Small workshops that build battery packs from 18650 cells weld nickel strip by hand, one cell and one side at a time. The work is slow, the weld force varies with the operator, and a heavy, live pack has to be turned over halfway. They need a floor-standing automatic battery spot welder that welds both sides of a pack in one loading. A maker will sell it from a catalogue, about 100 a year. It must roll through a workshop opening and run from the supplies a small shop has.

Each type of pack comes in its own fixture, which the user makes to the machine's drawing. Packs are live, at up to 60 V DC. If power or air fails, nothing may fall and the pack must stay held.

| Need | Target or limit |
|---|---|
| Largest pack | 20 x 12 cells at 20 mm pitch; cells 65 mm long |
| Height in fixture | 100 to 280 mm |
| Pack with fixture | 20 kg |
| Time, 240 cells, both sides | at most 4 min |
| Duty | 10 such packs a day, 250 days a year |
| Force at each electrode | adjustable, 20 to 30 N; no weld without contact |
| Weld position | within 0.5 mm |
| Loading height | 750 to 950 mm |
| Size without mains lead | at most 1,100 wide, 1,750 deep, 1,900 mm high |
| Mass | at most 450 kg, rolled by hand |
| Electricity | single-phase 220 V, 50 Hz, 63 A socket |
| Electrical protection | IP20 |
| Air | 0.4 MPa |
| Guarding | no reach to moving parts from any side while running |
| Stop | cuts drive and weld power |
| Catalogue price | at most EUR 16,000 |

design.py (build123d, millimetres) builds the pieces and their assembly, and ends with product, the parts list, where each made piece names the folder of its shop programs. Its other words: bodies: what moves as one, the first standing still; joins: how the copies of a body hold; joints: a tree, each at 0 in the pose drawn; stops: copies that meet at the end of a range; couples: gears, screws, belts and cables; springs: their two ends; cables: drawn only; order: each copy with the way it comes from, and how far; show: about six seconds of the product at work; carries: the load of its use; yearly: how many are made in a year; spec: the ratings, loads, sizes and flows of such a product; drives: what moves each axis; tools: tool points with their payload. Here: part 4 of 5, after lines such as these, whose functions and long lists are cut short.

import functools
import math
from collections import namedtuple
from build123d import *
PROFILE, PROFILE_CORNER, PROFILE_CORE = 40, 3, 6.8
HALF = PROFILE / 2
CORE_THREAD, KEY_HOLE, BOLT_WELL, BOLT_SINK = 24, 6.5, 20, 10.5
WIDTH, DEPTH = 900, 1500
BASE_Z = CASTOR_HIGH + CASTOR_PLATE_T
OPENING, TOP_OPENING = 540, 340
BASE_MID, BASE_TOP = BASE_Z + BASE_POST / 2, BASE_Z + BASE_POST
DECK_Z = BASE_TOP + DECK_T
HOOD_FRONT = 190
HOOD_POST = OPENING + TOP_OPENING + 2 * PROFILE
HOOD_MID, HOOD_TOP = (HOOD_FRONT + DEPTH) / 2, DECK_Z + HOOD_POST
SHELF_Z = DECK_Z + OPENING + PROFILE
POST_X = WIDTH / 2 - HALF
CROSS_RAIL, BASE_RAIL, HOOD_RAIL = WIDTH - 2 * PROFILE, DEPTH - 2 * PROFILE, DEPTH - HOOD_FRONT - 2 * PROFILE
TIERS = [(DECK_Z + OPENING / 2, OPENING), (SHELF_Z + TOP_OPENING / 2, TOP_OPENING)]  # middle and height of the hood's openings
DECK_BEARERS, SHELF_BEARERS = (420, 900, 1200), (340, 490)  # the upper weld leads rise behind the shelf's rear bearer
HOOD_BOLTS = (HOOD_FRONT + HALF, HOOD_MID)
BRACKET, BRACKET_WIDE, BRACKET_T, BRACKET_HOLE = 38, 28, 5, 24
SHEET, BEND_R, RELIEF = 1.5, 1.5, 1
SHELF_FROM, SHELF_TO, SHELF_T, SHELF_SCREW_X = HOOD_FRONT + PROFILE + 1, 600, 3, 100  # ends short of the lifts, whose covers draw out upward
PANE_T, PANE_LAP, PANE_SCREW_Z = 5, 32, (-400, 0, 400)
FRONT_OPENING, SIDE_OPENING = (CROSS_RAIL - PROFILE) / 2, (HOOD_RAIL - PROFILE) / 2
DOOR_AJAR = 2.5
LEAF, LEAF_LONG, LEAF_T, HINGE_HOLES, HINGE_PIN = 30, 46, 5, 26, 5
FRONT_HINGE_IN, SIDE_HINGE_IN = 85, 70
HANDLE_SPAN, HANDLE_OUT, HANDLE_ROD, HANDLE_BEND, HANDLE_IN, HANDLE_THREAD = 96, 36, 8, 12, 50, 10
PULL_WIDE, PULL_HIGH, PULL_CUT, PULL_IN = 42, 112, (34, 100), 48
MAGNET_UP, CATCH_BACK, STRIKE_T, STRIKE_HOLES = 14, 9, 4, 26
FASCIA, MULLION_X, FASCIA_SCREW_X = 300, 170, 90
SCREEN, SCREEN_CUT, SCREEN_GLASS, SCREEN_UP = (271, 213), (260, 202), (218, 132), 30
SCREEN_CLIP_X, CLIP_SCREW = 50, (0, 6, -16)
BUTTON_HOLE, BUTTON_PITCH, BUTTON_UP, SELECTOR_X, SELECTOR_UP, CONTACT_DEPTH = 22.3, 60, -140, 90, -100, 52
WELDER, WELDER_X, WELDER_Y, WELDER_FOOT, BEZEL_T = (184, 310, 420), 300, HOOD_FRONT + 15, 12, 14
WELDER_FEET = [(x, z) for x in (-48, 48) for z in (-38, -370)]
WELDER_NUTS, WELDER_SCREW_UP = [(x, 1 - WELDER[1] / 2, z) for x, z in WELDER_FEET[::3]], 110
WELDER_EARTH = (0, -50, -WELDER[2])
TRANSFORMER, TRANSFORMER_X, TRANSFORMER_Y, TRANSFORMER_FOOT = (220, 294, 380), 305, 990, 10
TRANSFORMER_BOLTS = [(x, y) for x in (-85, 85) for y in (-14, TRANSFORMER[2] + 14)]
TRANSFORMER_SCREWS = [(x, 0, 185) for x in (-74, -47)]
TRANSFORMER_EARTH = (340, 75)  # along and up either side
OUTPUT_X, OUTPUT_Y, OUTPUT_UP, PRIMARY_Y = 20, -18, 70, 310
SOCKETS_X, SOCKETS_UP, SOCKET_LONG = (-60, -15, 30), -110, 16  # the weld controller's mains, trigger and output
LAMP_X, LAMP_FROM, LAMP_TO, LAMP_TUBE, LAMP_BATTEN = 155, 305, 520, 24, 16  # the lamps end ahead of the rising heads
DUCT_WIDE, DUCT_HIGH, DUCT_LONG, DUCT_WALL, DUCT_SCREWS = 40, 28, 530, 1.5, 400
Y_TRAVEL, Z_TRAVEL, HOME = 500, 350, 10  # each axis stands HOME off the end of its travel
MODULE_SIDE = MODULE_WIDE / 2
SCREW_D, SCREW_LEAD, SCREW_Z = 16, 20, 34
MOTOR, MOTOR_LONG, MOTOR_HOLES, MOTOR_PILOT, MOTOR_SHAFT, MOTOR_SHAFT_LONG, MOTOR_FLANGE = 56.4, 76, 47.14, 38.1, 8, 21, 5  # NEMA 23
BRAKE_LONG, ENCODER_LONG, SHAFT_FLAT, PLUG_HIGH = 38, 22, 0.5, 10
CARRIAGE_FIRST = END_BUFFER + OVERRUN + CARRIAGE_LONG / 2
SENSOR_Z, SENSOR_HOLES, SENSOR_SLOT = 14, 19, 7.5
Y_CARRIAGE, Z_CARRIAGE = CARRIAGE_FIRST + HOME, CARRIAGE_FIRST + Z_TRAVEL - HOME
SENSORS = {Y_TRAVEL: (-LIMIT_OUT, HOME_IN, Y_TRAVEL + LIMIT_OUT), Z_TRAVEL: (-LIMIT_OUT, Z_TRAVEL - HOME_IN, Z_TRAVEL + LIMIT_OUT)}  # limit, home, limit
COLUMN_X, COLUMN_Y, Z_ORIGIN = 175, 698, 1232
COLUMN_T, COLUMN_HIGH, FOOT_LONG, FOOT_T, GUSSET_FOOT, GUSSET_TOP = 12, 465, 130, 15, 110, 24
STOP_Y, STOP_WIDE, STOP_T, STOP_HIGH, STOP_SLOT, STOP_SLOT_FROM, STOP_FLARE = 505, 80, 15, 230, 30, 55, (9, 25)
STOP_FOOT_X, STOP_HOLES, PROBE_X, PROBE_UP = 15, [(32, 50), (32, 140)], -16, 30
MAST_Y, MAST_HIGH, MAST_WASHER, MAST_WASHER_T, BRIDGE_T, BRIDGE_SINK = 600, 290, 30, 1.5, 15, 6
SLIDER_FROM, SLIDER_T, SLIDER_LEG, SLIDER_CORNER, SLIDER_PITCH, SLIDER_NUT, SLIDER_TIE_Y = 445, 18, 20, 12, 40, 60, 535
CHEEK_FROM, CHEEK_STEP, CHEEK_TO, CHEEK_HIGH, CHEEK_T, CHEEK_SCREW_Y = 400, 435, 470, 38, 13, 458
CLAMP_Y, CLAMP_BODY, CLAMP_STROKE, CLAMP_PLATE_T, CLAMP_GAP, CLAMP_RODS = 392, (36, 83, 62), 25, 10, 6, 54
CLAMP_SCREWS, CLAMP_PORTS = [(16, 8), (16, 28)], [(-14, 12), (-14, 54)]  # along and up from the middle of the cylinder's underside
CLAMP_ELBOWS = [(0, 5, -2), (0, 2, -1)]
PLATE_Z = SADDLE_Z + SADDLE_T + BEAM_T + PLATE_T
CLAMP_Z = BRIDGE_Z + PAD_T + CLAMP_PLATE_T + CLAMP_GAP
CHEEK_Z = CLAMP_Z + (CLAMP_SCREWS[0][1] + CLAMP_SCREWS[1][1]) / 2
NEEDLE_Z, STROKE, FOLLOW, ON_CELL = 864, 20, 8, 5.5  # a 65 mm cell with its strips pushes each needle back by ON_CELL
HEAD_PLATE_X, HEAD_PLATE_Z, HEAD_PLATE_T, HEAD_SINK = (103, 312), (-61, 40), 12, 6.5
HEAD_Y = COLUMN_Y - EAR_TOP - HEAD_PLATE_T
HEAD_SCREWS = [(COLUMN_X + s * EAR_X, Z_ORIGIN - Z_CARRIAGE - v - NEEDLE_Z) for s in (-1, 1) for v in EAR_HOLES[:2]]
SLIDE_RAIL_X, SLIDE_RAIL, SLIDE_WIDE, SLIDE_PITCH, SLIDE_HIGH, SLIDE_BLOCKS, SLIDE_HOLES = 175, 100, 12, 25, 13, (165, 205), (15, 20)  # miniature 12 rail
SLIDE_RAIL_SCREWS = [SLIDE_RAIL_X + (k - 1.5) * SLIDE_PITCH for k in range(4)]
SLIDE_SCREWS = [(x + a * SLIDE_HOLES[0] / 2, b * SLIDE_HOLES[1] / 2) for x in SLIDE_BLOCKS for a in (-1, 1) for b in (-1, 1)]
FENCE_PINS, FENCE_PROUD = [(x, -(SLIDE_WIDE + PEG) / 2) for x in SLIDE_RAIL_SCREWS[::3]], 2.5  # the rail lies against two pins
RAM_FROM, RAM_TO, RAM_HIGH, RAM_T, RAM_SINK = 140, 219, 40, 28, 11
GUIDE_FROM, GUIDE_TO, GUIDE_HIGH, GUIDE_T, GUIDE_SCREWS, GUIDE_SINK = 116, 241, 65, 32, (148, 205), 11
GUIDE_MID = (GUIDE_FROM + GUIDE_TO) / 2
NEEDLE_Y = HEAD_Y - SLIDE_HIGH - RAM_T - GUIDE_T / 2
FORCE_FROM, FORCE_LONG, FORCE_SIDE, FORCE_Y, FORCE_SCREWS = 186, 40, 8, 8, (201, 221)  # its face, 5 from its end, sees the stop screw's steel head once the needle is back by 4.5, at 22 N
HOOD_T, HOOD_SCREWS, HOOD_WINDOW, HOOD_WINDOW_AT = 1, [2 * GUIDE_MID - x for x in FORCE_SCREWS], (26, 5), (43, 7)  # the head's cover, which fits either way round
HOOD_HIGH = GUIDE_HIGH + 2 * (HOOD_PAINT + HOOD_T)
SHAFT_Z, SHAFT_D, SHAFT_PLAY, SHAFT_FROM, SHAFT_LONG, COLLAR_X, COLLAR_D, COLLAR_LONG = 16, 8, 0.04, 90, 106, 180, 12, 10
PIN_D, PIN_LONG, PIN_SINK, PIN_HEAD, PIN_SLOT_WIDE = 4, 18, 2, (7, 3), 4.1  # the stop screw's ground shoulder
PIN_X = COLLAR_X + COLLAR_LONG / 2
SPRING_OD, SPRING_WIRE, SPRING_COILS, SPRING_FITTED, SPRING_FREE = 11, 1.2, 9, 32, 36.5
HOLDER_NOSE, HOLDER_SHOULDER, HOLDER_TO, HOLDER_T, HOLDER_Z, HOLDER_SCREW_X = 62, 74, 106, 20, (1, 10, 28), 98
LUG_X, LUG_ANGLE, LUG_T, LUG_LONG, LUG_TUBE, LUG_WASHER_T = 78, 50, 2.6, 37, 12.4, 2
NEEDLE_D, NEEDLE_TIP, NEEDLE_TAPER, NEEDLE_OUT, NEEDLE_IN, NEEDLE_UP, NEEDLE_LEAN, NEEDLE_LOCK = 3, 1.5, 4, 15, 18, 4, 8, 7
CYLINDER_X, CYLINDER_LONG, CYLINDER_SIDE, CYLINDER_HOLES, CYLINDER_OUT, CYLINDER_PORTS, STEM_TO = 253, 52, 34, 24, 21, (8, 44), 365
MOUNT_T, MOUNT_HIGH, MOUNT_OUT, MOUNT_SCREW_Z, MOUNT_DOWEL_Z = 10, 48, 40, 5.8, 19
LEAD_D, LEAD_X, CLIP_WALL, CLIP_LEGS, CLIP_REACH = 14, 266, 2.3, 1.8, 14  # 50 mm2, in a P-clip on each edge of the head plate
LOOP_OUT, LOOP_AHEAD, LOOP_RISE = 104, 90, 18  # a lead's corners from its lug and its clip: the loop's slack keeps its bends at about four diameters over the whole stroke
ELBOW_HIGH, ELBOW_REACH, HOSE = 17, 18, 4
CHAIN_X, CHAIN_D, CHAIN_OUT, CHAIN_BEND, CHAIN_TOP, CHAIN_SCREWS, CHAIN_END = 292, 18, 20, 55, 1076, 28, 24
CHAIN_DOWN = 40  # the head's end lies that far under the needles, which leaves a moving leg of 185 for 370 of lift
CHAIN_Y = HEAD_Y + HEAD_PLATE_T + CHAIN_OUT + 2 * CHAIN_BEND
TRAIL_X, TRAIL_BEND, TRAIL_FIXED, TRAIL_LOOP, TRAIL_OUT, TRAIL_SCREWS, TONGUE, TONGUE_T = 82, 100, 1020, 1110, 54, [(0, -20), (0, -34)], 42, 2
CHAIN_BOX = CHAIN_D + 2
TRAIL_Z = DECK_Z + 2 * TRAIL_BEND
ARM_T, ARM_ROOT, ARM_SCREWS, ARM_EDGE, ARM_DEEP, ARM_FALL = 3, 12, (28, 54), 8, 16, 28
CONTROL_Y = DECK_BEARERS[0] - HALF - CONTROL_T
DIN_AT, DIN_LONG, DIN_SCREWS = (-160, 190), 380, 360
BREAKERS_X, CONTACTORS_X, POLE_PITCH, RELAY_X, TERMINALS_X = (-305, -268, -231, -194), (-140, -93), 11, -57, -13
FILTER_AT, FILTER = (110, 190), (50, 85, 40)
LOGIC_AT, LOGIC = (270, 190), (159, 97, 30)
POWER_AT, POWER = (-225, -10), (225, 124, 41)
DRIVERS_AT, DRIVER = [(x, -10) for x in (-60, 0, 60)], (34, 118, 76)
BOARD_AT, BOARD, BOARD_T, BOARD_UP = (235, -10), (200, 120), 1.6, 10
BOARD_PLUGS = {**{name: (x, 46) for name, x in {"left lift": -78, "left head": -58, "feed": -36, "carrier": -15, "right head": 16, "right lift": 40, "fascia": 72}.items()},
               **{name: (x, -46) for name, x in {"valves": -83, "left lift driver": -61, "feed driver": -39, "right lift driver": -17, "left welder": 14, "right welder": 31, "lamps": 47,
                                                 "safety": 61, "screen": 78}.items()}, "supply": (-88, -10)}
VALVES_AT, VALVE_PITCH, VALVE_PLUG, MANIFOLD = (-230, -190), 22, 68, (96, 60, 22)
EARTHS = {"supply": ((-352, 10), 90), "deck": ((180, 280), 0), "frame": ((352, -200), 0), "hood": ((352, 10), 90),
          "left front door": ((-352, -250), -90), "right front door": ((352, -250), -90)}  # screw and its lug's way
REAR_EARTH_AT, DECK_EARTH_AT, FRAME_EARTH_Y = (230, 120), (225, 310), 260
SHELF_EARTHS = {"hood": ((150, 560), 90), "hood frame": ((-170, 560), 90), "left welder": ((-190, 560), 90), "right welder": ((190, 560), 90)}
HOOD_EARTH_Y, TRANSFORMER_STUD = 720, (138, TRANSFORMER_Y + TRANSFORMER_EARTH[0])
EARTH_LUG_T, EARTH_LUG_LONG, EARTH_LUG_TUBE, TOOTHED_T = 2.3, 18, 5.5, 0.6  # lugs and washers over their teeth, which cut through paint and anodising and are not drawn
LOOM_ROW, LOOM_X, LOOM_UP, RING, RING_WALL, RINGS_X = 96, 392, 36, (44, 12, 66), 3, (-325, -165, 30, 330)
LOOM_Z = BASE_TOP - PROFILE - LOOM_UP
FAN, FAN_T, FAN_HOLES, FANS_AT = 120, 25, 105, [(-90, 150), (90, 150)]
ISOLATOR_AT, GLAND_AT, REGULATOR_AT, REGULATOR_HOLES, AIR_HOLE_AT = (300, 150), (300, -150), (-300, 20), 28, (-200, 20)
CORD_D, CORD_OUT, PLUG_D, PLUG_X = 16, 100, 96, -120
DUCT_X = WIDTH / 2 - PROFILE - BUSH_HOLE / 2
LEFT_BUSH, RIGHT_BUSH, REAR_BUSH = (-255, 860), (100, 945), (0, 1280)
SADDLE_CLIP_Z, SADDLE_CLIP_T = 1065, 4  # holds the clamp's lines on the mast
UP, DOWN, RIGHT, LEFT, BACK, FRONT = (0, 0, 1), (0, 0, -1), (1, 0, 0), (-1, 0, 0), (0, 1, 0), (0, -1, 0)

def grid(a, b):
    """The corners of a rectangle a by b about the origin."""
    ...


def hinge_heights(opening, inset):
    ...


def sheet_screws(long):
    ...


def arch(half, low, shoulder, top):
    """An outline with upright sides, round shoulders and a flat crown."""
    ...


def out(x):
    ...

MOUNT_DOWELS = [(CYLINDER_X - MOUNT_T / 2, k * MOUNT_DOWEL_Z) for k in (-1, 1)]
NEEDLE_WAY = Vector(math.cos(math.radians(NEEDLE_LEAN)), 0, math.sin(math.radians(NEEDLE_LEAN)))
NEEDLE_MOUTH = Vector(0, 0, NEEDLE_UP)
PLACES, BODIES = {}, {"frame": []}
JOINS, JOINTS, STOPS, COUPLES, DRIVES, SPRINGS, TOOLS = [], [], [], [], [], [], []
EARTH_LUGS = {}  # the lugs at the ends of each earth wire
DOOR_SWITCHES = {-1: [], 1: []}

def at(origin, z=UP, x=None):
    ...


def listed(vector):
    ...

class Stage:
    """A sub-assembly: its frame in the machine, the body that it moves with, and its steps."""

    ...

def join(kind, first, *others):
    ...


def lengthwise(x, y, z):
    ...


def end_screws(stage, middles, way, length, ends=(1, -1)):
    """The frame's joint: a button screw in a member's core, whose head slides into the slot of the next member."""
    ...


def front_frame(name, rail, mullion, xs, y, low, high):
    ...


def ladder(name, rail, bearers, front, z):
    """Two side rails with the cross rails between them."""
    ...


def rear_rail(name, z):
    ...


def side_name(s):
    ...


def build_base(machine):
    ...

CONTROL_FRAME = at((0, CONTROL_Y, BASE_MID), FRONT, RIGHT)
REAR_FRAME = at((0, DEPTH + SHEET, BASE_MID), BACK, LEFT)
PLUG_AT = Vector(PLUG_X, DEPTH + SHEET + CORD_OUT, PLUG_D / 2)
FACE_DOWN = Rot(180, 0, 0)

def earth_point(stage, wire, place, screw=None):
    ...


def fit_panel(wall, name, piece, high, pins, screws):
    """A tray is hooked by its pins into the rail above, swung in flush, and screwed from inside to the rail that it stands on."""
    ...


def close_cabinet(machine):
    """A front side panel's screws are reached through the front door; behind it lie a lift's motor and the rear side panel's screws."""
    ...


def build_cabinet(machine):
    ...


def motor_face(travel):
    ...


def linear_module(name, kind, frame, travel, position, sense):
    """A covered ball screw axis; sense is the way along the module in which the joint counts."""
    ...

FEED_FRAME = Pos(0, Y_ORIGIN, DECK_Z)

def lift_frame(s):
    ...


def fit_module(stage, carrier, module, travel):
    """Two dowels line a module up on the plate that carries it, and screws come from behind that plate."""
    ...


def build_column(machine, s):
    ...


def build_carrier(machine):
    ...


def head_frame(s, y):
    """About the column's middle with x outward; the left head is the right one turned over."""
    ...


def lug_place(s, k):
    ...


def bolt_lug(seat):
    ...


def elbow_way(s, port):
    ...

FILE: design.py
def clip_place(s, k):
    return at((s * LEAD_X, HEAD_Y + HEAD_PLATE_T / 2, NEEDLE_Z + HEAD_PLATE_Z[k > 0]), (0, 0, k), (-s, 0, 0))


def needle_name(s, k):
    return f"{side_name(s)} {'upper' if k > 0 else 'lower'} needle"


def needle_guide(s):
    """The insulating block with two sprung shafts, each with its holder and needle."""
    stroke = side_name(s) + " stroke"
    stage = Stage(side_name(s) + " needle guide", head_frame(s, NEEDLE_Y), stroke)
    guide = stage.put("Guide block", Location(), UP)
    for k in (1, -1):
        name = needle_name(s, k)
        bore = stage.within(Rot(0 if k == s else 180, 0, 0))
        follower = bore.within(Location(), name)
        on_axis = lambda x: at((out(x), 0, SHAFT_Z), RIGHT, UP)
        sleeve = bore.put("Needle sleeve", on_axis(GUIDE_FROM), RIGHT, GUIDE_TO - GUIDE_FROM + 5)
        join("glue", guide, sleeve)
        plunger = Stage(name + " shaft", bore.frame, name)  # the collar is bonded on the bench, with a rod through both cross holes
        shaft = plunger.put("Needle shaft", on_axis(SHAFT_FROM), UP)
        collar = plunger.put("Spring collar", on_axis(COLLAR_X), RIGHT)
        join("glue", shaft, collar)
        bore.mount(plunger, RIGHT, GUIDE_TO - SHAFT_FROM + 5)
        pin = follower.put("Stop screw", (out(PIN_X), 0, SHAFT_Z + SHAFT_D / 2 - PIN_SINK), UP)
        seat = COLLAR_X + COLLAR_LONG
        spring = bore.put("Needle spring", on_axis(seat), RIGHT)
        adjuster = Stage(name + " adjuster", bore.frame, stroke)
        adjuster.put("Force adjuster", on_axis(seat + SPRING_FITTED), RIGHT)  # turned by hand for 18 to 37 N a needle, then locked by its nut
        adjuster.put("Adjuster nut", on_axis(GUIDE_TO), LEFT)
        bore.mount(adjuster, RIGHT)
        holder = follower.within(Pos(out(HOLDER_NOSE), 0, 0))
        holder.put("Needle holder", Location(), LEFT)
        holder.screws("Cap screw M4x16", [(HOLDER_SCREW_X - HOLDER_NOSE, 0, HOLDER_Z[2])], UP)
        tip = NEEDLE_MOUTH - NEEDLE_WAY * NEEDLE_OUT
        needle = holder.put("Needle", at(tip, NEEDLE_WAY), -NEEDLE_WAY, NEEDLE_IN + 2)
        world = Stage(name, body=name, steps=stage.steps)
        world.screws("Cap screw M4x10", [holder.point(NEEDLE_MOUTH + NEEDLE_WAY * NEEDLE_LOCK)], FRONT, 10 + NEEDLE_D / 2 - 1.5 * SHAFT_PLAY)
        bolt_lug(world.within(lug_place(s, k)))
        JOINTS.append({"name": name, "type": "slide", "on": stroke, "moves": name, "at": bore.point(on_axis(COLLAR_X).position), "axis": [s, 0, 0], "range": [0, FOLLOW]})
        STOPS.extend([{"joint": name, "at": 0, "between": [collar, sleeve]}, {"joint": name, "at": FOLLOW, "between": [pin, guide]}])
        SPRINGS.append({"copy": spring, "from": [stroke, bore.point(on_axis(seat + SPRING_FITTED).position)], "to": [name, bore.point(on_axis(seat).position)]})
        if k > 0:
            TOOLS.append({"on": needle, "at": holder.point(tip), "payload_kg": 0})
    return stage

def build_head(machine, s):
    lift, stroke = side_name(s) + " lift", side_name(s) + " stroke"
    back = Stage(side_name(s) + " head plate", body=lift)
    plate = back.put(side_name(s).capitalize() + " head plate", (s * COLUMN_X, HEAD_Y, NEEDLE_Z), FRONT)
    back.dowels(plate, [(s * x, HEAD_Y, NEEDLE_Z + z) for x, z in MOUNT_DOWELS], FRONT)
    join("press", plate, *back.several("Small dowel", [at((s * x, HEAD_Y - FENCE_PROUD, NEEDLE_Z + z), BACK) for x, z in FENCE_PINS], FRONT))
    for k in (1, -1):
        clip = back.within(clip_place(s, k))  # it opens for a lead with its lugs on, and takes the lead's drag off the needle
        clip.put("Lead clip", Location(), UP)
        clip.screws("Button screw M5x10", [(CLIP_REACH, 0)], UP, CLIP_LEGS)
    face = back.within(head_frame(s, HEAD_Y))
    face.put("Cylinder mount", (out(CYLINDER_X), -CYLINDER_OUT, 0), FRONT)
    face.screws("Cap screw M5x16", [(out(CYLINDER_X - MOUNT_T / 2), HEAD_PLATE_T / 2, k * MOUNT_SCREW_Z) for k in (-1, 1)], BACK)
    face.put("Slide rail", at((out(SLIDE_RAIL_X), 0, 0), FRONT, UP), FRONT)
    face.screws("Cap screw M3x10", [(out(x), 0, 0) for x in SLIDE_RAIL_SCREWS], FRONT, 3.5)
    for x in reversed(SLIDE_BLOCKS):
        face.together([("Slide block", at((out(x), 0, 0), FRONT, UP), stroke)], LEFT, 130)
    anchor = back.within(at((s * CHAIN_X, HEAD_Y + HEAD_PLATE_T, NEEDLE_Z - CHAIN_DOWN), BACK, LEFT))
    anchor.put("Chain head end", Location(), UP)
    anchor.screws("Cap screw M4x12", [(k * CHAIN_SCREWS / 2, 0) for k in (-1, 1)], UP, 4)
    machine.mount(back, FRONT)
    machine.within(Location(), lift).screws("Cap screw M6x16", [(s * x, HEAD_Y + HEAD_SINK, NEEDLE_Z + z) for x, z in HEAD_SCREWS], FRONT)
    ram = machine.within(head_frame(s, NEEDLE_Y + GUIDE_T / 2), stroke)
    pusher = Stage(side_name(s) + " ram", ram.frame, stroke)
    pusher.put("Ram", Location(), FRONT)
    pusher.put("Floating joint", at((out(RAM_TO), RAM_T + SLIDE_HIGH - CYLINDER_OUT, 0), RIGHT), RIGHT)
    ram.mount(pusher, FRONT)
    ram.screws("Cap screw M3x20", [(out(x), RAM_SINK, z) for x, z in SLIDE_SCREWS], FRONT)
    barrel = machine.within(at((s * CYLINDER_X, HEAD_Y - CYLINDER_OUT, NEEDLE_Z), (s, 0, 0), DOWN), lift)
    switches = [("Stroke reed switch", (1.5 - CYLINDER_SIDE / 2, 0, z)) for z in (2, CYLINDER_LONG - 20)]
    cylinder = barrel.together([("Stroke cylinder", Location()), ("Stroke rod", Location(), stroke), *switches], UP, 40)[:2]
    barrel.screws("Cap screw M4x60", grid(CYLINDER_HOLES, CYLINDER_HOLES), UP, CYLINDER_LONG)
    barrel.several("Air throttle", [at((CYLINDER_SIDE / 2, 0, z), RIGHT, (0, s, 0)) for z in CYLINDER_PORTS], RIGHT, 40)
    machine.mount(needle_guide(s), FRONT)
    ram.screws("Cap screw M5x30", [(out(x), GUIDE_SINK - GUIDE_T, 0) for x in GUIDE_SCREWS], FRONT)
    machine.within(Location(), stroke).put("Head cover", at((s * GUIDE_MID, NEEDLE_Y - GUIDE_T / 2 - 2 * HOOD_T, NEEDLE_Z), BACK, RIGHT), FRONT)
    for k in (-1, 1):
        flange = ram.within(Pos(0, FORCE_Y - GUIDE_T / 2, k * HOOD_HIGH / 2))
        flange.screws("Button screw M3x8", [(out(x), 0) for x in HOOD_SCREWS], (0, 0, k))
        flange.put("Force sensor", (out(FORCE_FROM), 0, k * FORCE_SIDE / 2), (0, 0, k), 20)
        flange.screws("Button screw M3x16", [(out(x), 0) for x in FORCE_SCREWS], (0, 0, k), FORCE_SIDE)
    # The controller strokes a head only once its holders clear the pack plate and its needles the back stop.
    JOINTS.append({"name": stroke, "type": "slide", "on": lift, "moves": stroke, "at": barrel.point((0, 0, 0)), "axis": [-s, 0, 0], "range": [0, STROKE], "after": {lift: 20, "feed": 50}})
    DRIVES.append({"joint": stroke, "by": cylinder, "rated": 92, "peak": 105, "speed": 200})  # 20 mm bore less the rod, at 0.35 and 0.4 MPa
    anchor = machine.within(Pos(s * CHAIN_X, CHAIN_Y, DECK_Z))
    anchor.put("Chain deck end", Location(), UP)
    anchor.screws("Cap screw M4x12", [(k * CHAIN_SCREWS / 2, 0) for k in (-1, 1)], UP, 4)


def build_transformer(machine, s):
    unit = machine.within(Pos(s * TRANSFORMER_X, TRANSFORMER_Y, DECK_Z))
    unit.together([("Transformer case", Location()), ("Transformer end", Location()), ("Transformer end", (0, TRANSFORMER[2] - BEZEL_T, 0)),
                   *[("Transformer terminal", (k * OUTPUT_X, 0, OUTPUT_UP)) for k in (-1, 1)], *[("Transformer screw", at(p, FRONT)) for p in TRANSFORMER_SCREWS]], UP, 60)
    unit.screws("Button screw M8x16", TRANSFORMER_BOLTS, UP, 4)
    for k in (-1, 1):
        bolt_lug(unit.within(at((k * OUTPUT_X, OUTPUT_Y, OUTPUT_UP), UP, FRONT)))
    wire = side_name(s) + " transformer"
    earth_point(machine, wire, at((s * TRANSFORMER_STUD[0], TRANSFORMER_STUD[1], DECK_Z), UP, (s, 0, 0)), "Button screw M5x10")
    earth_point(unit, wire, at((s * (1 - TRANSFORMER[0] / 2), *TRANSFORMER_EARTH), (-s, 0, 0), DOWN), "Button screw M5x10")
    unit.reached_by((-s * PROFILE, 0, 0), (0, 0, OPENING))


def fit_bracket(machine, corner, slot_below):
    """A corner bracket at the foot of an upright, on its front face."""
    seat = machine.within(at(corner, UP, FRONT))
    seat.slot_nuts(6, [(0, 0, BRACKET_HOLE)], RIGHT, UP)
    if slot_below:
        seat.slot_nuts(6, [(BRACKET_HOLE, 0, 0)], UP, RIGHT)
    seat.put("Corner bracket", Location(), UP)
    for p, way in (((0, 0, BRACKET_HOLE), RIGHT), ((BRACKET_HOLE, 0, 0), UP)):
        seat.screws("Button screw M6x16", [p], way, BRACKET_T)
        seat.reached_by(Vector(way) * 2 * BRACKET, (0, corner[0] / 4, 0))


def build_hood(machine):
    low, high, front = SHELF_Z - HALF, HOOD_TOP - HALF, HOOD_FRONT + HALF
    hood = Stage("hood")
    posts = hood.several("Hood post", [(s * POST_X, y, DECK_Z) for s in (-1, 1) for y in (front, DEPTH - HALF)], UP)
    stages = [front_frame("fascia frame", "Hood front rail", "Short mullion", (-MULLION_X, MULLION_X), front, low, high),
              rear_rail("shelf rear rail", low), rear_rail("roof rear rail", high), ladder("shelf frame", "Shelf side rail", SHELF_BEARERS, HOOD_FRONT, low)]
    for s in (-1, 1):
        lower, upper = Stage(side_name(s) + " middle post"), Stage(side_name(s) + " roof rail")
        lower.put("Mullion", (s * POST_X, HOOD_MID, DECK_Z), UP)
        end_screws(lower, [(s * POST_X, HOOD_MID, TIERS[0][0])], UP, OPENING, ends=(1,))
        stages[3].mount(lower, BACK, HOOD_RAIL / 2 + PROFILE)
        upper.put("Short mullion", (s * POST_X, HOOD_MID, SHELF_Z), UP)
        end_screws(upper, [(s * POST_X, HOOD_MID, TIERS[1][0])], UP, TOP_OPENING, ends=(1,))
        upper.put("Roof side rail", lengthwise(s * POST_X, HOOD_FRONT + PROFILE, high), BACK, HOOD_RAIL)
        end_screws(upper, [(s * POST_X, HOOD_MID, high)], BACK, HOOD_RAIL)
        stages.append(upper)
    for stage in stages:
        hood.mount(stage, UP, HOOD_POST + 20)
    machine.mount(hood, UP, OPENING)
    for s in (-1, 1):
        machine.screws("Sunk screw M8x60", [(s * POST_X, y, BASE_TOP - PROFILE + BOLT_SINK) for y in HOOD_BOLTS], DOWN)
        machine.reached_by((0, 0, -2 * PROFILE), (s * 2 * PROFILE, 0, 0))
        fit_bracket(machine, (s * POST_X, DEPTH - PROFILE, DECK_Z), False)
        fit_bracket(machine, (s * POST_X, HOOD_MID - HALF, SHELF_Z), True)
    for post, place in zip(posts, PLACES["Hood post"]):
        join("press", post, machine.put("Post cap", place * Pos(0, 0, HOOD_POST), UP))


FASCIA_FRAME = at((0, HOOD_FRONT, TIERS[1][0]), FRONT, RIGHT)
OPERATORS = [(piece, (k * BUTTON_PITCH, BUTTON_UP)) for k, piece in enumerate(("Green button", "Red button", "Yellow button", "Green button", "Stop mushroom"), -2)]
OPERATORS += [("Selector knob", (s * SELECTOR_X, SELECTOR_UP)) for s in (-1, 1)]
BEZELS = {"Stop mushroom": "Stop collar", "Selector knob": "Selector bezel"}


def welder_frame(s):
    return at((s * WELDER_X, WELDER_Y, SHELF_Z + SHELF_T + WELDER_FOOT + WELDER[1] / 2), FRONT, RIGHT)


def fit_out_hood(machine):
    points = [(s * SHELF_SCREW_X, y, SHELF_Z) for s in (-1, 1) for y in SHELF_BEARERS]
    machine.slot_nuts(5, points, UP, RIGHT)
    machine.put("Shelf", (0, SHELF_FROM, SHELF_Z), UP, TOP_OPENING + 60)
    machine.panel_screws(points, UP, SHELF_T)
    for wire, (place, turn) in SHELF_EARTHS.items():
        earth_point(machine, wire, Pos(*place, SHELF_Z + SHELF_T) * Rot(0, 0, turn), "Button screw M5x8")
    on_rail = (HALF - POST_X, HOOD_EARTH_Y, SHELF_Z - HALF)
    machine.slot_nuts(5, [on_rail], RIGHT, BACK)
    earth_point(machine, "hood frame", at(on_rail, RIGHT, FRONT), "Button screw M5x12")
    machine.reached_by((PROFILE, 0, 0), (0, 0, OPENING), count=3)
    panel = machine.within(FASCIA_FRAME)
    fit_panel(panel, "fascia", "Fascia", TOP_OPENING, FASCIA_SCREW_X, (-FASCIA_SCREW_X, FASCIA_SCREW_X))
    screen = panel.within(Pos(0, SCREEN_UP))
    case = screen.together([(piece, Location()) for piece in ("Touchscreen", "Screen glass", "Screen lamp")], UP, 60)[0]
    hooks = [Vector(k * SCREEN_CLIP_X, SCREEN_CUT[1] / 2 - 0.3) for k in (-1, 1)]
    for turn in (0, 180):
        edge = screen.within(Rot(0, 0, turn))
        join("clamp", case, *edge.several("Screen clip", hooks, BACK, 12))
        edge.screws("Cap screw M4x20", [p + CLIP_SCREW[:2] for p in hooks], DOWN, SHEET + 20)
    for piece, place in OPERATORS:
        join("press", *panel.together([(BEZELS.get(piece, "Button bezel"), place), (piece, place)], UP, 40))
        panel.put("Button nut", at((*place, -SHEET), DOWN), DOWN)
    panel.several("Contact block", [place for _, place in OPERATORS], DOWN)
    for s in (-1, 1):
        parts = [(piece, Location()) for piece in ("Welder case", "Welder front", "Welder display", "Welder keypad", "Welder rocker")]
        parts += [("Welder screw", at((x, y, -BEZEL_T / 2), (x, 0, 0))) for x, y in grid(WELDER[0], 2 * WELDER_SCREW_UP)]
        welder = machine.within(welder_frame(s))
        welder.together(parts + [("Welder foot", (x, -WELDER[1] / 2, z)) for x, z in WELDER_FEET], UP, WELDER[2] + 60)
        welder.screws("Button screw M5x25", WELDER_NUTS, FRONT, 1 + WELDER_FOOT + SHELF_T)  # from under the shelf, through two opposite feet
        welder.reached_by((0, -2 * PROFILE, 0), (0, 0, SHELF_TO))
        earth_point(welder, side_name(s) + " welder", at(WELDER_EARTH, DOWN, (-s, 0, 0)), "Button screw M5x10")
        points = [(s * LAMP_X + k * (LAMP_TUBE - 4), y, SHELF_Z - PROFILE) for k, y in zip((-1, 1), SHELF_BEARERS)]
        machine.slot_nuts(5, points, DOWN, RIGHT)
        machine.together([(piece, (s * LAMP_X, LAMP_FROM, SHELF_Z - PROFILE)) for piece in ("Lamp batten", "Lamp tube")], DOWN, 60)
        machine.screws("Button screw M5x12", points, DOWN, SHEET)
        duct = machine.within(at((s * (POST_X - HALF), HOOD_MID, TIERS[0][0]), (-s, 0, 0), UP))
        points = [(k * DUCT_SCREWS / 2, 0) for k in (-1, 1)]
        duct.slot_nuts(5, points, UP, RIGHT)
        duct.put("Cable duct", Location(), UP)
        duct.screws("Button screw M5x12", points, UP, DUCT_WALL)
        duct.put("Duct lid", Location(), UP)
    points = [(x, HOOD_MID + y, HOOD_TOP) for x, y in sheet_screws(DEPTH - HOOD_FRONT)]
    machine.slot_nuts(5, points, UP, BACK)
    machine.put("Roof", (0, HOOD_MID, HOOD_TOP), UP)
    machine.panel_screws(points, UP)
    rear = machine.within(at((0, DEPTH, DECK_Z + HOOD_POST / 2), BACK, LEFT))
    points = [(s * POST_X, z) for s in (-1, 1) for z in PANE_SCREW_Z]
    rear.slot_nuts(5, points, UP, BACK)
    rear.put("Rear pane", (0, 0, PANE_T), UP)
    rear.screws("Button screw M5x16", points, UP, PANE_T)


def hang_door(machine, name, frame, wide, high, piece):
    """The frame lies on the opening's hinge edge, x toward the catch and z outward."""
    steel = piece == "Front door"
    rows, ajar = hinge_heights(high, FRONT_HINGE_IN if steel else SIDE_HINGE_IN), DOOR_AJAR * steel
    opening, stage = machine.within(frame), Stage(name + " with hinges", frame)
    swing = Pos(0, 0, LEAF_T) * Rot(0, -ajar, 0) * Pos(0, 0, -LEAF_T)
    door = stage.within(swing, name)
    seats = [(wide, y, -HALF) for y in ([rows[1]] if steel else rows)]
    opening.slot_nuts(5, seats, LEFT, BACK)
    seats.sort(key=lambda p: -abs(opening.point(p)[2] - SHELF_Z))
    catches = opening.together([(catch, at(p, LEFT, FRONT)) for catch, p in zip(["Front catch"] if steel else ["Side catch", "Switch catch"], seats)], LEFT, 60)
    opening.screws("Cap screw M5x16", seats, LEFT, 6)
    opening.reached_by((-PROFILE, 0, 0), (0, 0, PROFILE))
    if steel:
        strikes = [door.put(piece, Pos(wide / 2, 0, 0) * FACE_DOWN, UP)]
        join("snap", strikes[0], door.together([(part, (wide - PULL_IN, 0)) for part in ("Pull housing", "Pull liner")], UP, 30)[0])
    else:
        switch = Vector(opening.point(Vector(seats[1]) - (MAGNET_UP, 0, CATCH_BACK)))
        DOOR_SWITCHES[math.copysign(1, switch.X)].append(switch)
        door.put(piece, Location(), UP)
        door.put("Bow handle", (wide - HANDLE_IN, 0), UP)
        door.screws("Button screw M4x12", [(wide - HANDLE_IN, k * HANDLE_SPAN / 2) for k in (-1, 1)], DOWN, PANE_T)
        strikes = door.several("Strike plate", [(wide - MAGNET_UP, y, -PANE_T - STRIKE_T) for _, y, _ in seats], DOWN)
        door.screws("Button screw M4x10", [(wide - MAGNET_UP, y + k * STRIKE_HOLES / 2) for y in rows for k in (-1, 1)], UP)
    for y in rows:
        leaves = stage.together([("Hinge door leaf", swing * Pos(0, y), name), ("Hinge frame leaf", (0, y))], UP, 30)
    heights = [y + k * HINGE_HOLES / 2 for y in rows for k in (-1, 1)]
    bolts = sorted(heights, key=lambda y: door.point((0, y))[2])
    if steel:
        y = bolts.pop(1)  # this one carries the door's earth wire
        door.screws("Sunk screw M5x16", [(HALF, y)], UP, LEAF_T)
        earth_point(door, name, at((HALF, y, -SHEET), DOWN, (0, -y, 0))).put("Nut M5", (0, 0, EARTH_LUG_T), UP)
    door.screws("Sunk screw M5x12" if steel else "Sunk screw M5x16", [(HALF, y) for y in bolts], UP, LEAF_T)
    door.several("Nut M5", [at((HALF, y, -SHEET if steel else -PANE_T), DOWN) for y in bolts], DOWN, 20)
    opening.slot_nuts(5, [(-HALF, y) for y in heights], UP, BACK)
    opening.mount(stage, UP)
    opening.screws("Sunk screw M5x16", [(-HALF, y) for y in heights], UP, LEAF_T)
    # Magnets hold a door shut; open, it swings freely
    JOINTS.append({"name": name, "type": "hinge", "on": "frame", "moves": name, "at": opening.point((0, rows[0], LEAF_T)), "axis": opening.way(FRONT), "range": [-ajar, 180 - ajar], "holds_by": "hand"})
    STOPS.extend([{"joint": name, "at": -ajar, "between": [strikes[0], catches[0]]}, {"joint": name, "at": 180 - ajar, "between": leaves}])


def build_machine():
    machine = Stage("machine")
    build_base(machine)
    build_cabinet(machine)
    join("glue", "Deck-1", machine.put("Mat", (0, 0, DECK_Z), UP))
    fit_module(machine, "Deck-1", linear_module("feed", "Feed", FEED_FRAME, Y_TRAVEL, Y_CARRIAGE, 1), Y_TRAVEL)
    machine.reached_by((0, 0, -2 * PROFILE), (WIDTH, 0, 0))
    for s in (-1, 1):
        build_column(machine, s)
        build_head(machine, s)
        build_transformer(machine, s)
    build_carrier(machine)
    build_hood(machine)
    close_cabinet(machine)
    fit_out_hood(machine)
    for s in (-1, 1):
        hang_door(machine, side_name(s) + " front door", at((s * CROSS_RAIL / 2, 0, BASE_MID), FRONT, (-s, 0, 0)), FRONT_OPENING, OPENING, "Front door")
        for tier, (z, high) in zip(("lower", "upper"), TIERS):
            for end, y, way in (("fore", HOOD_FRONT + PROFILE, BACK), ("aft", DEPTH - PROFILE, FRONT)):
                hang_door(machine, f"{side_name(s)} {tier} {end} door", at((s * WIDTH / 2, y, z), (s, 0, 0), way), SIDE_OPENING, high, tier.capitalize() + " side door")
    machine.put("Mains plug", at(PLUG_AT, RIGHT), UP)
    return machine.steps


ORDER = build_machine()


# ---------------------------------------------------------------- cables and hoses

CABLES, LANES = [], {-1: [], 1: []}
POWER_LEAD, SIGNAL_LEAD, AIR_LINE, CHAIN_PLASTIC = "black rubber", "grey plastic", "black plastic", "#34343e plastic"
EARTH_WIRE, DC_POLES = "#9acd32 plastic", {-1: "black plastic", 1: "red plastic"}
POLES = {-1: "brown plastic", 1: "blue plastic"}
THIN, LANE_GAP = 3, 0.5
HANGING = "hanging"  # in place of a body: nothing holds the cable there


def cable(d, finish, *corners, bend=4):
    """A run through corners, rounded to that many diameters; a body's name among them carries the corners after it, and a number is the next corner's radius."""
    body, marks, radii = "frame", [], {}
    for corner in corners:
        if isinstance(corner, str):
            body = corner
        elif isinstance(corner, (int, float)):
            radii[len(marks)] = corner
        else:
            marks.append((body, Vector(corner)))
    legs = [b - a for (_, a), (_, b) in zip(marks, marks[1:])]
    turns = [0, *[math.tan(math.radians(a.get_angle(b)) / 2) for a, b in zip(legs, legs[1:])], 0]
    room = [leg.length / max(a + b, 1e-6) for leg, a, b in zip(legs, turns, turns[1:])]
    through = [(*marks[0], legs[0])]
    for k, (body, p) in enumerate(marks[1:-1]):
        reach = min(radii.get(k + 1, bend * d), room[k], room[k + 1]) * turns[k + 1]
        through += [(body, p - legs[k].normalized() * reach, legs[k]), (body, p + legs[k + 1].normalized() * reach, legs[k + 1])]
    through = [a for a, b in zip(through, [*through[1:], marks[-1]]) if (a[1] - b[1]).length > 0.1] + [(*marks[-1], legs[-1])]
    CABLES.append({"d": d, "finish": finish, "through": [[body, listed(p), listed(way.normalized())] for body, p, way in through if body != HANGING]})


on_plate = Stage("control plate", CONTROL_FRAME).point
on_fascia = Stage("fascia", FASCIA_FRAME).point
on_rear = Stage("rear panel", REAR_FRAME).point


def loom(s, d, start):
    """From a terminal on the control plate into the next free lane of that side's loom, and through its first ring. Gives the corners and the lane's x and z."""
    a, b, row = 2 - RING[0] / 2, 12 - LOOM_UP, 0
    for earlier, following in zip(LANES[s], [*LANES[s][1:], d]):
        a, row = a + earlier + LANE_GAP, max(row, earlier)
        if a + following > RING[0] / 2 - 2:
            a, b, row = 2 - RING[0] / 2, b + row + LANE_GAP, 0
    LANES[s].append(d)
    a, b = a + d / 2, b + d / 2
    x, z = s * (LOOM_X - a), LOOM_Z + b
    corners = [*start, (start[-1][0], LOOM_ROW + a, LOOM_UP + b), (x, LOOM_ROW + a, LOOM_UP + b), (x, z - BASE_MID, LOOM_UP + b)]
    return [*map(on_plate, corners), (x, DECK_BEARERS[0] + HALF, z)], x, z


def up_through(s, d, start, bush):
    """By the loom to right under a place in the deck, for the caller to lead up through it."""
    corners, x, z = loom(s, d, start)
    leave = bush[1] - (120 if abs(bush[0] - x) < 8 * d + 30 else 0)
    return [*corners, (x, leave, z), (*bush, z)]


def spread(centre, k, count, radius=8):
    return (centre[0] + radius * math.cos(2 * math.pi * k / count), centre[1] + radius * math.sin(2 * math.pi * k / count))


def in_duct(s, d, start, k, top):
    hole = spread((s * DUCT_X, HOOD_MID), k, 9, 8.8) if k else (s * DUCT_X, HOOD_MID)
    return [*up_through(s, d, start, hole), (*hole, top)]


def board_plug(name, k=0, high=48):
    x, y = BOARD_AT[0] + BOARD_PLUGS[name][0] + k * THIN, BOARD_AT[1] + BOARD_PLUGS[name][1]
    return [(x, y, BOARD_UP + BOARD_T), (x, y, high)]


def under_rail(x, high, z=30):
    """A terminal in the lower face of a unit on the DIN rail."""
    return (x, DIN_AT[1] - high / 2, z)


def link(d, finish, a, b, reach):
    """A wire on the control plate, which leaves both terminals along y and crosses over at y = reach."""
    cable(d, finish, *map(on_plate, (a, (a[0], reach, a[2]), (b[0], reach, b[2]), b)))


def wire_mains():
    x, y = ISOLATOR_AT
    top, foot = DIN_AT[1] + 41, DIN_AT[1] - 41
    cable(CORD_D, POWER_LEAD, PLUG_AT, *map(on_rear, [(x, PLUG_AT.Z - BASE_MID, CORD_OUT), (*GLAND_AT, CORD_OUT), (*GLAND_AT, -80), (x, y - 90, -45), (x, y - 32, -45)]))
    for k, colour in POLES.items():
        corners, lane_x, z = loom(-1, 7, [under_rail(BREAKERS_X[0] + 9 * k, 82, 18)])
        end = Vector(on_rear((x, y + 32, -45 + 9 * k)))
        cable(7, colour, *corners, (lane_x, end.Y, z), (end.X, end.Y, z), end)
        main, left, right, control = (breaker + 9 * k for breaker in BREAKERS_X)
        first, second = (contactor - POLE_PITCH + k * POLE_PITCH / 2 for contactor in CONTACTORS_X)
        for n, (a, b) in enumerate([((main, top), (control, top)), ((main, top), (first, top - 2)), ((second, top - 2), (left, top)), ((second, top - 2), (right, top))]):
            link(5, colour, (*a, 20 + 11 * k + 5.5 * n), (*b, 20 + 11 * k + 5.5 * n), top + 20)
        link(5, colour, under_rail(first, 78, 40 + 6 * k), under_rail(second, 78, 40 + 6 * k), foot - 18)
    stud_x, stud_y = EARTHS["supply"][0]
    corners, lane_x, z = loom(-1, 5, [(stud_x, stud_y + EARTH_LUG_LONG, 3), (stud_x, stud_y + 30, 3)])
    end = Vector(on_rear((x, y + 32, -18)))
    cable(5, EARTH_WIRE, *corners, (lane_x, end.Y - 60, z), (end.X - 40, end.Y, z), (end.X, end.Y, z), end)
    stud_x, stud_y = REAR_EARTH_AT
    cable(5, EARTH_WIRE, *map(on_rear, [(stud_x, stud_y + EARTH_LUG_LONG, -5), (stud_x, y + 22, -5), (x - 27, y + 22, -18)]))
    filter_top, filter_foot = FILTER_AT[1] + FILTER[1] / 2, FILTER_AT[1] - FILTER[1] / 2
    logic_top, logic_foot = LOGIC_AT[1] + LOGIC[1] / 2, LOGIC_AT[1] - LOGIC[1] / 2
    link(5, POWER_LEAD, (BREAKERS_X[3], foot, 8), (FILTER_AT[0] - 18, filter_foot, 8), foot - 22)
    link(5, POWER_LEAD, (FILTER_AT[0] + 18, filter_top, 20), (LOGIC_AT[0] - 60, logic_top, 20), top + 26)
    power_top, (first, second) = POWER_AT[1] + POWER[1] / 2, (contactor + POLE_PITCH for contactor in CONTACTORS_X)
    cable(5, POWER_LEAD, *[on_plate((*p, 3)) for p in [(FILTER_AT[0] - 18, filter_top), (FILTER_AT[0] - 18, top + 22), (FILTER_AT[0] - 60, top + 22),
                                                      (FILTER_AT[0] - 60, power_top + 15.5), (first - 20, power_top + 15.5), (first - 20, power_top)]])
    cable(5, POWER_LEAD, on_plate((first, power_top, 14)), on_plate(under_rail(first, 78, 14)))
    link(5, POWER_LEAD, (first, top - 2, 54), (second, top - 2, 54), top + 20)
    link(4, SIGNAL_LEAD, (LOGIC_AT[0] - 60, logic_foot, 16), under_rail(TERMINALS_X + 26, 60, 16), logic_foot - 16)
    link(THIN, SIGNAL_LEAD, (TERMINALS_X - 15.5, top - 11, 32), (RELAY_X + 6, top + 9, 32), top + 24)
    for contactor, z in zip(CONTACTORS_X, (63, 59)):
        link(THIN, SIGNAL_LEAD, (RELAY_X - 6, top + 9, z), (contactor, top - 2, z), top + 24)
    supply = board_plug("supply", high=72)
    cable(4, SIGNAL_LEAD, *map(on_plate, [*supply, (supply[0][0], LOOM_ROW, 72), (TERMINALS_X + 15.5, LOOM_ROW, 72), (TERMINALS_X + 15.5, DIN_AT[1] - 26, 72), (TERMINALS_X + 15.5, DIN_AT[1] - 26, 40)]))
    sense = board_plug("safety", high=84)
    cable(THIN, SIGNAL_LEAD, *map(on_plate, [*sense, (sense[0][0], LOOM_ROW, 84), (RELAY_X, LOOM_ROW, 84), under_rail(RELAY_X, 100, 84)]))
    for s, place in zip((1, -1), FANS_AT):
        for k, colour in DC_POLES.items():
            corners, lane_x, z = loom(s, 1.6, [under_rail(TERMINALS_X + 6 * k + 3 * s, 60)])
            end = Vector(on_rear((place[0] - s * FAN / 2, place[1] + 40 + 2 * k, -SHEET - FAN_T / 2)))
            cable(1.6, colour, *corners, (lane_x, DEPTH - 140 + k, z), (end.X + s * 50, DEPTH - 140 + k, z), end + (s * 50, 0, 0), end, bend=8)


def wire_earth():
    """From the control plate to deck, frame and shelf, and with a slack loop to each steel door; on from the deck to the transformers, and from the shelf through the hood."""
    def tail(lug):
        return [Vector(lug.point((EARTH_LUG_LONG + run, 0, EARTH_LUG_TUBE / 2))) for run in (0, 36)]

    for wire in ("deck", "frame", "hood frame"):
        start, end = map(tail, EARTH_LUGS[wire])
        cable(5, EARTH_WIRE, *start, *reversed(end))
    (stud_x, stud_y), end = EARTHS["hood"][0], tail(EARTH_LUGS["hood"][1])
    cable(5, EARTH_WIRE, *in_duct(1, 5, [(stud_x, stud_y + EARTH_LUG_LONG, 3), (stud_x, stud_y + 30, 3)], 9, end[0].Z), end[1] + (0, 120, 0), end[0])
    for s in (-1, 1):
        (stud, _), (lug, _) = map(tail, EARTH_LUGS[side_name(s) + " transformer"])
        cable(5, EARTH_WIRE, stud, (lug.X, lug.Y, stud.Z), lug)
        (stud, _), (lug, _) = map(tail, EARTH_LUGS[side_name(s) + " welder"])
        cable(5, EARTH_WIRE, stud, (stud.X, lug.Y, stud.Z), (stud.X, lug.Y, lug.Z), lug)
        door = side_name(s) + " front door"
        start, end = map(tail, EARTH_LUGS[door])
        x, floor, top = s * (POST_X - PROFILE), start[1].Z, end[1].Z + 40
        cable(4, EARTH_WIRE, *start, (x, 80, floor), HANGING, (x, 80, top), door, (end[0].X, end[0].Y, top), end[0], bend=8)


def wire_axis(name, s, frame, travel, driver, bush, slots):
    """The driver's supply and commands, the motor with its encoder and brake, and the three slot sensors."""
    module, (x, y), face = Stage(name, frame), driver, motor_face(travel) + MOTOR_LONG
    top, foot, n = y + DRIVER[1] / 2, y - DRIVER[1] / 2, DRIVERS_AT.index(driver)
    link(5, POWER_LEAD, under_rail(CONTACTORS_X[1] + POLE_PITCH, 78, 14 + 5.5 * n), (x + 10, foot, 14 + 5.5 * n), foot - 20)
    command = board_plug(name + " driver", high=44)
    turn = foot - 32 + 6 * n
    cable(4.5, SIGNAL_LEAD, *map(on_plate, [*command, (command[0][0], turn, 44 + 5 * n), (x, turn, 44 + 5 * n), (x, foot, 44 + 5 * n)]))
    upright = name != "feed"
    plugs = [(6, face - 12), (4, face + BRAKE_LONG / 2), (5, face + BRAKE_LONG + ENCODER_LONG / 2)]
    for k, (d, along) in enumerate(plugs):
        start, plug = [(x - 8 + 8 * k, top, 28)], Vector(module.point((0, along, SCREW_Z + MOTOR / 2 + PLUG_HIGH)))
        if upright:
            corners, lane_x, z = loom(s, d, start)
            drop = plug.Y - 40 - 8 * k
            cable(d, POWER_LEAD, *corners, (lane_x, drop, z), (plug.X, drop, z), (plug.X, drop, plug.Z), plug)
        else:
            hole, side = spread(REAR_BUSH, k + 1, 3, 6), plug - (8, 0, PLUG_HIGH / 2)  # from the side, under the carrier's way
            cable(d, POWER_LEAD, *up_through(-s, d, start, hole), (*hole, side.Z), side - (70 - 20 * k, 0, 0), side)
    for k, (along, slot) in enumerate(zip(SENSORS[travel], slots)):
        hole = spread(bush, slot, 8)
        corners = up_through(s, THIN, board_plug(name, k - 1), hole)
        if upright:
            end = Vector(module.point((MODULE_SIDE + SENSOR_SLOT, CARRIAGE_FIRST + along, SENSOR_Z - 8)))
            riser, low = end.Y + 26 - 4 * k, min(DECK_Z + 34 - 4 * k, end.Z)
            climb = [(end.X, riser, low), (end.X, riser, end.Z)] * (low < end.Z)
            cable(THIN, POWER_LEAD, *corners, (*hole, low), (end.X, COLUMN_Y + FOOT_LONG, low), *climb, end)
        else:
            end = Vector(module.point((MODULE_SIDE + 2 * SENSOR_SLOT, CARRIAGE_FIRST + along, SENSOR_Z)))
            cable(THIN, SIGNAL_LEAD, *corners, (*hole, end.Z), end + (16 - 3 * k, 0, 0), end)


def wire_valves():
    for k in (-1, 0, 1):
        plug, x = board_plug("valves", k, 30), VALVES_AT[0] + k * VALVE_PITCH
        turn = VALVES_AT[1] + VALVE_PLUG + 16 - 4 * k
        cable(THIN, SIGNAL_LEAD, *map(on_plate, [*plug, (plug[0][0], turn, 30), (x, turn, 30), (x, VALVES_AT[1] + VALVE_PLUG, 30)]))
    plug, x, coil = board_plug("valves", 2, 30), VALVES_AT[0], VALVES_AT[1] - VALVE_PLUG
    cable(THIN, SIGNAL_LEAD, *map(on_plate, [*plug, (plug[0][0], coil - 16, 30), (x, coil - 16, 30), (x, coil, 30)]))


def pipe_air():
    outlet, wall = Vector(on_rear((REGULATOR_AT[0] + 41, REGULATOR_AT[1], 30))), Vector(on_rear((*AIR_HOLE_AT, 30)))
    inlet, floor = Vector(on_plate((VALVES_AT[0] - MANIFOLD[0] / 2 - 18, VALVES_AT[1], MANIFOLD[2] / 2))), BASE_Z + 4
    cable(8, "blue plastic", outlet, wall, wall - (0, 160, 0), (wall.X, wall.Y - 160, floor), (-LOOM_X, wall.Y - 160, floor), (-LOOM_X, CONTROL_Y + 180, floor),
          (-LOOM_X, CONTROL_Y + 60, inlet.Z), (-LOOM_X, inlet.Y, inlet.Z), inlet)


def valve_port(k, port):
    x, y = VALVES_AT[0] + k * VALVE_PITCH, VALVES_AT[1] + 8 - 16 * port
    return [(x, y, MANIFOLD[2] + 41), (x, y, 80 + 5 * port), (x + 5 * port, POWER_AT[1] + POWER[1] / 2, 64)]

def wire_head(s):
    lift, stroke, chain_y = side_name(s) + " lift", side_name(s) + " stroke", HEAD_Y + HEAD_PLATE_T + CHAIN_OUT
    mouth, low = NEEDLE_Z - CHAIN_DOWN + CHAIN_END / 2, NEEDLE_Z + HEAD_PLATE_Z[0] - 8

    def arch(across, inward):
        """Up the chain's fixed leg, over its bend, and down to the head."""
        x, r = s * (CHAIN_X + across), CHAIN_BEND - inward
        return [(x, CHAIN_Y - inward, DECK_Z + CHAIN_END), r, (x, CHAIN_Y - inward, CHAIN_TOP - inward), lift, r, (x, chain_y + inward, CHAIN_TOP - inward), (x, chain_y + inward, mouth)]

    def in_chain(d, start, across, inward):
        run = arch(across, inward)
        return [*up_through(s, d, start, run[0][:2]), *run, (*run[-1][:2], low - inward)]

    cable(CHAIN_D, CHAIN_PLASTIC, *arch(0, 0))  # the chain's links are drawn as one run
    for port, along in enumerate(CYLINDER_PORTS):
        elbow, way = Vector(s * (CYLINDER_X + along), HEAD_Y - CYLINDER_OUT, NEEDLE_Z - CYLINDER_SIDE / 2 - ELBOW_HIGH), elbow_way(s, port)
        turn = elbow + way * (ELBOW_REACH + 18)
        cable(HOSE, AIR_LINE, *in_chain(HOSE, valve_port(s, port), 8 * port - 4, 0), (turn.X, turn.Y, low), turn, elbow + way * 6)
    plug = lambda k: board_plug(side_name(s) + " head", k)
    for k, along in ((-1, 21), (1, CYLINDER_LONG - 6)):
        reed, sensor = Vector(s * (CYLINDER_X + along), HEAD_Y - CYLINDER_OUT, NEEDLE_Z + CYLINDER_SIDE / 2), Vector(s * (FORCE_FROM + FORCE_LONG), NEEDLE_Y + FORCE_Y, NEEDLE_Z)
        run, outside, high = in_chain(2.5, plug(k / 2), 1.5, 4 * k), s * (HEAD_PLATE_X[1] + 6 - 1.5 * k), reed.Z + 11 - 1.5 * k
        _, y, z = run[-1]
        cable(2.5, POWER_LEAD, *run, (outside, y, z), (outside, y, high), (outside, reed.Y, high), (reed.X, reed.Y, high), reed)
        sensor += (0, 0, k * (HOOD_HIGH + FORCE_SIDE) / 2)
        run, outside = in_chain(2.5, plug(1.5 * k), -1.5, 4 * k), s * (HEAD_PLATE_X[1] + 12)
        level = sensor.Z if k > 0 else low + 16
        cable(2.5, POWER_LEAD, *run[:-1], Vector(run[-1]) - (0, 0, 3), (outside, y, z - 3), *[(outside, y, level)] * (k > 0), (outside, sensor.Y + 8, level),
              (s * LEAD_X, sensor.Y + 8, level), HANGING, (s * (LEAD_X - 8), sensor.Y - 30, level), stroke, sensor + (s * 14, 0, 0), sensor)
    for k in (1, -1):
        lug, clip = Stage("lug", lug_place(s, k)), (clip_place(s, k) * Pos(0, 0, LEAD_D / 2 + CLIP_WALL)).position
        stud = Vector(s * (TRANSFORMER_X + k * OUTPUT_X), TRANSFORMER_Y + OUTPUT_Y - LUG_LONG, DECK_Z + OUTPUT_UP + LUG_TUBE / 2)
        x, deck = s * (350 + 8 * k), DECK_Z + LEAD_D
        slack = [(x, 700, deck), (x, 790, deck), (x, 795, 940), (stud.X, stud.Y - 50, 940)]  # pays out over the lift's travel
        cable(LEAD_D, POWER_LEAD, needle_name(s, k), lug.point((LUG_LONG, 0, LUG_TUBE / 2)), lug.point((LOOP_OUT, 0, LUG_TUBE / 2)), lift, clip + (0, -LOOP_AHEAD, k * LOOP_RISE),
              clip - (0, 10, 0), clip + (0, 64, 0), "frame", *slack, stud - (0, 50, 0), stud)


def wire_carrier():
    """The clamp's hoses and the sensors' leads come through the feed's chain and along its arm; a loop behind the mast lets the clamp's slide be set."""
    back, axis = MAST_Y + HALF + SADDLE_CLIP_T + HOSE / 2, TRAIL_Z + CHAIN_BOX / 2

    def trail(across, inward):
        x, r, floor = TRAIL_X + across, TRAIL_BEND - inward, DECK_Z + CHAIN_BOX / 2 + inward
        return [(x, TRAIL_FIXED + CHAIN_END / 2, floor), r, (x, TRAIL_LOOP + r, floor), r, (x, TRAIL_LOOP + r, axis - inward), "feed", (x, MAST_Y + HALF + TRAIL_OUT + CHAIN_END / 2, axis - inward)]

    def in_chain(d, start, k):
        across, inward = ((-3, -2.5), (3, -2.5), (-4, 2.5), (0, 2.5), (4, 2.5))[k]
        run, hole = trail(across, inward), (RIGHT_BUSH[0] - 3 + across, RIGHT_BUSH[1] + 4.5 - inward)
        x, _, floor = run[0]
        return [*up_through(1, d, start, hole), (*hole, floor + 4), (x, TRAIL_FIXED - TONGUE, floor), *run, (x, back + HOSE - across, axis - inward),
                (HALF + 10, back + HOSE - across, TRAIL_Z + ARM_SCREWS[1] - ARM_EDGE - inward)]

    def to_slide(k):
        x, side, z = 4.4 * (1.5 - k), -(SLIDER_T + HOSE) / 2 - 0.3, CHEEK_Z + 4.4 * (k - 2.5)
        return [(x, back, SADDLE_CLIP_Z - 36), (x, back, SADDLE_CLIP_Z + 24), (x - 20, back + 54, z - 16), HANGING, (x - 58, back + 30, z), "clamp height",
                (side - 12, MAST_Y - HALF - 8, z), (side, SLIDER_TIE_Y + 10, z), (side, STOP_Y + STOP_T, z)]

    cable(CHAIN_D, CHAIN_PLASTIC, *trail(0, 0))  # the chain's links are drawn as one run
    for port, ((y, z), way) in enumerate(zip(CLAMP_PORTS, CLAMP_ELBOWS)):
        run, elbow, way = to_slide(port), Vector(CLAMP_BODY[0] / 2 + ELBOW_HIGH, CLAMP_Y + y, CLAMP_Z + z), Vector(way).normalized()
        under = CHEEK_Z - CHEEK_HIGH / 2 - HOSE
        cable(HOSE, AIR_LINE, *in_chain(HOSE, valve_port(0, port), port), *run, (run[-1][0] - 3, CHEEK_TO + 24 * port, under - 3), elbow + way * (under - elbow.Z) / way.Z, elbow + way * 6)
    for k, z in ((2, 20), (3, CLAMP_BODY[2] - 10)):
        run, reed = to_slide(k), Vector(-CLAMP_BODY[0] / 2, CLAMP_Y - 14, CLAMP_Z + z)
        side, _, level = run[-1]
        cable(2.5, POWER_LEAD, *in_chain(2.5, board_plug("carrier", k - 2), k), *run, (side, STOP_Y - 8, level), (reed.X - 18, CHEEK_TO + 4, level), reed - (18, 0, 0), reed)
    probe, beside = Vector(PROBE_X, STOP_Y + 38.5, PLATE_Z + PROBE_UP), HALF + THIN
    run = in_chain(THIN, board_plug("carrier", -1), 4)[:-1]
    cable(THIN, POWER_LEAD, *run, (beside, *run[-1][1:]), (beside, back, probe.Z), (-beside, back, probe.Z), (-beside, probe.Y + 26, probe.Z), probe + (0, 10, 0), probe)


COMMONS = sorted((x - 10, y, -CONTACT_DEPTH) for piece, (x, y) in OPERATORS if piece != "Stop mushroom")


def wire_commons():
    """The buttons' 0 V is looped from one contact block to the next."""
    for a, b in zip(COMMONS, COMMONS[1:]):
        cable(2.4, DC_POLES[-1], *map(on_fascia, (a, Vector(a) - (0, 0, 14), Vector(b) - (0, 0, 14), b)))


def wire_hood(s):
    welder = Stage("welder", welder_frame(s))
    mains, trigger, output = (Vector(welder.point((x, SOCKETS_UP, -WELDER[2] - SOCKET_LONG))) for x in SOCKETS_X)
    cable(10, POWER_LEAD, *in_duct(s, 10, [under_rail(BREAKERS_X[1 + (s > 0)], 82, 22)], 0, mains.Z + 14), mains + (0, 70, 0), mains)
    cable(4, SIGNAL_LEAD, *in_duct(s, 4, board_plug(side_name(s) + " welder", high=60), 1, trigger.Z - 14), trigger + (0, 50, 0), trigger)
    inlet = Vector(s * TRANSFORMER_X, TRANSFORMER_Y + PRIMARY_Y, DECK_Z + TRANSFORMER_FOOT + TRANSFORMER[1] + SOCKET_LONG)
    cable(12, POWER_LEAD, output, output + (0, 330, 0), inlet + (0, 0, 170), inlet, bend=25)
    lamp, beside = Vector(s * (LAMP_X - LAMP_TUBE / 2), LAMP_TO - 16, SHELF_Z - PROFILE - LAMP_BATTEN / 2), s * LUG_X
    cable(4, "white plastic", *in_duct(s, 4, board_plug("lamps", 0.7 * s, 60), 7, SHELF_Z - 14), (beside, SHELF_TO + 30, SHELF_Z - 14), (beside, lamp.Y + 30, lamp.Z),
          (beside, lamp.Y, lamp.Z), lamp)
    lower_fore, lower_aft, upper_fore, upper_aft = DOOR_SWITCHES[s]
    inward, apart = Vector(-s * 24, 0, 0), Vector(0, 0, 5)
    for switch, slot, z in ((lower_fore - apart, 7.7, 60), (lower_aft - apart, 8.25, 68)):  # the guard loop goes out and comes back
        turn, top = switch + inward * 1.2, SHELF_Z - HALF
        cable(THIN, SIGNAL_LEAD, *in_duct(s, THIN, [under_rail(RELAY_X + 7.5 * s, 100, z)], slot, top), (turn.X, turn.Y, top), turn, switch)
    for a, b in ((lower_fore + apart, upper_fore - apart), (upper_fore + apart, upper_aft + apart), (upper_aft - apart, lower_aft + apart)):
        cable(THIN, SIGNAL_LEAD, a, a + inward, b + inward, b)
    leads = [(5, board_plug("screen", high=60), on_fascia((-60, SCREEN_UP - 70, -32))), (2.4, board_plug("fascia", -2.5), on_fascia(COMMONS[0]))]
    for k, (piece, (x, y)) in enumerate(OPERATORS):
        start = [under_rail(RELAY_X, 100, 44)] if piece == "Stop mushroom" else board_plug("fascia", 0.83 * (k - 2 - (k > 4)))
        leads.append((4 if piece == "Stop mushroom" else 2.4, start, on_fascia((x + 10, y, -CONTACT_DEPTH))))
        if piece == "Yellow button":
            leads.append((THIN, [under_rail(RELAY_X, 100, 52)], on_fascia((x + 10, y + 12, -CONTACT_DEPTH))))
    for k, (d, start, end) in enumerate([lead for lead in leads if s * lead[2][0] > 0], 2):
        low = SHELF_Z + SHELF_T + 6
        cable(d, SIGNAL_LEAD, *in_duct(s, d, start, k, low + 3 * k), (end[0], SHELF_TO + 60, low + 3 * k), (end[0], SHELF_TO - 40, low), (end[0], end[1] + 80, low), Vector(end) + (0, 24, 0), end)


def wire_machine():
    wire_mains()
    wire_earth()
    wire_commons()
    for s in (-1, 1):
        wire_hood(s)
    wire_axis("left lift", -1, lift_frame(-1), Z_TRAVEL, DRIVERS_AT[0], LEFT_BUSH, (2, 0, 6))
    wire_axis("feed", 1, FEED_FRAME, Y_TRAVEL, DRIVERS_AT[1], RIGHT_BUSH, (5.6, 4.9, 4.2))
    wire_axis("right lift", 1, lift_frame(1), Z_TRAVEL, DRIVERS_AT[2], RIGHT_BUSH, (6.3, 7, 7.7))
    wire_valves()
    for s in (-1, 1):
        wire_head(s)
    wire_carrier()
    pipe_air()


wire_machine()
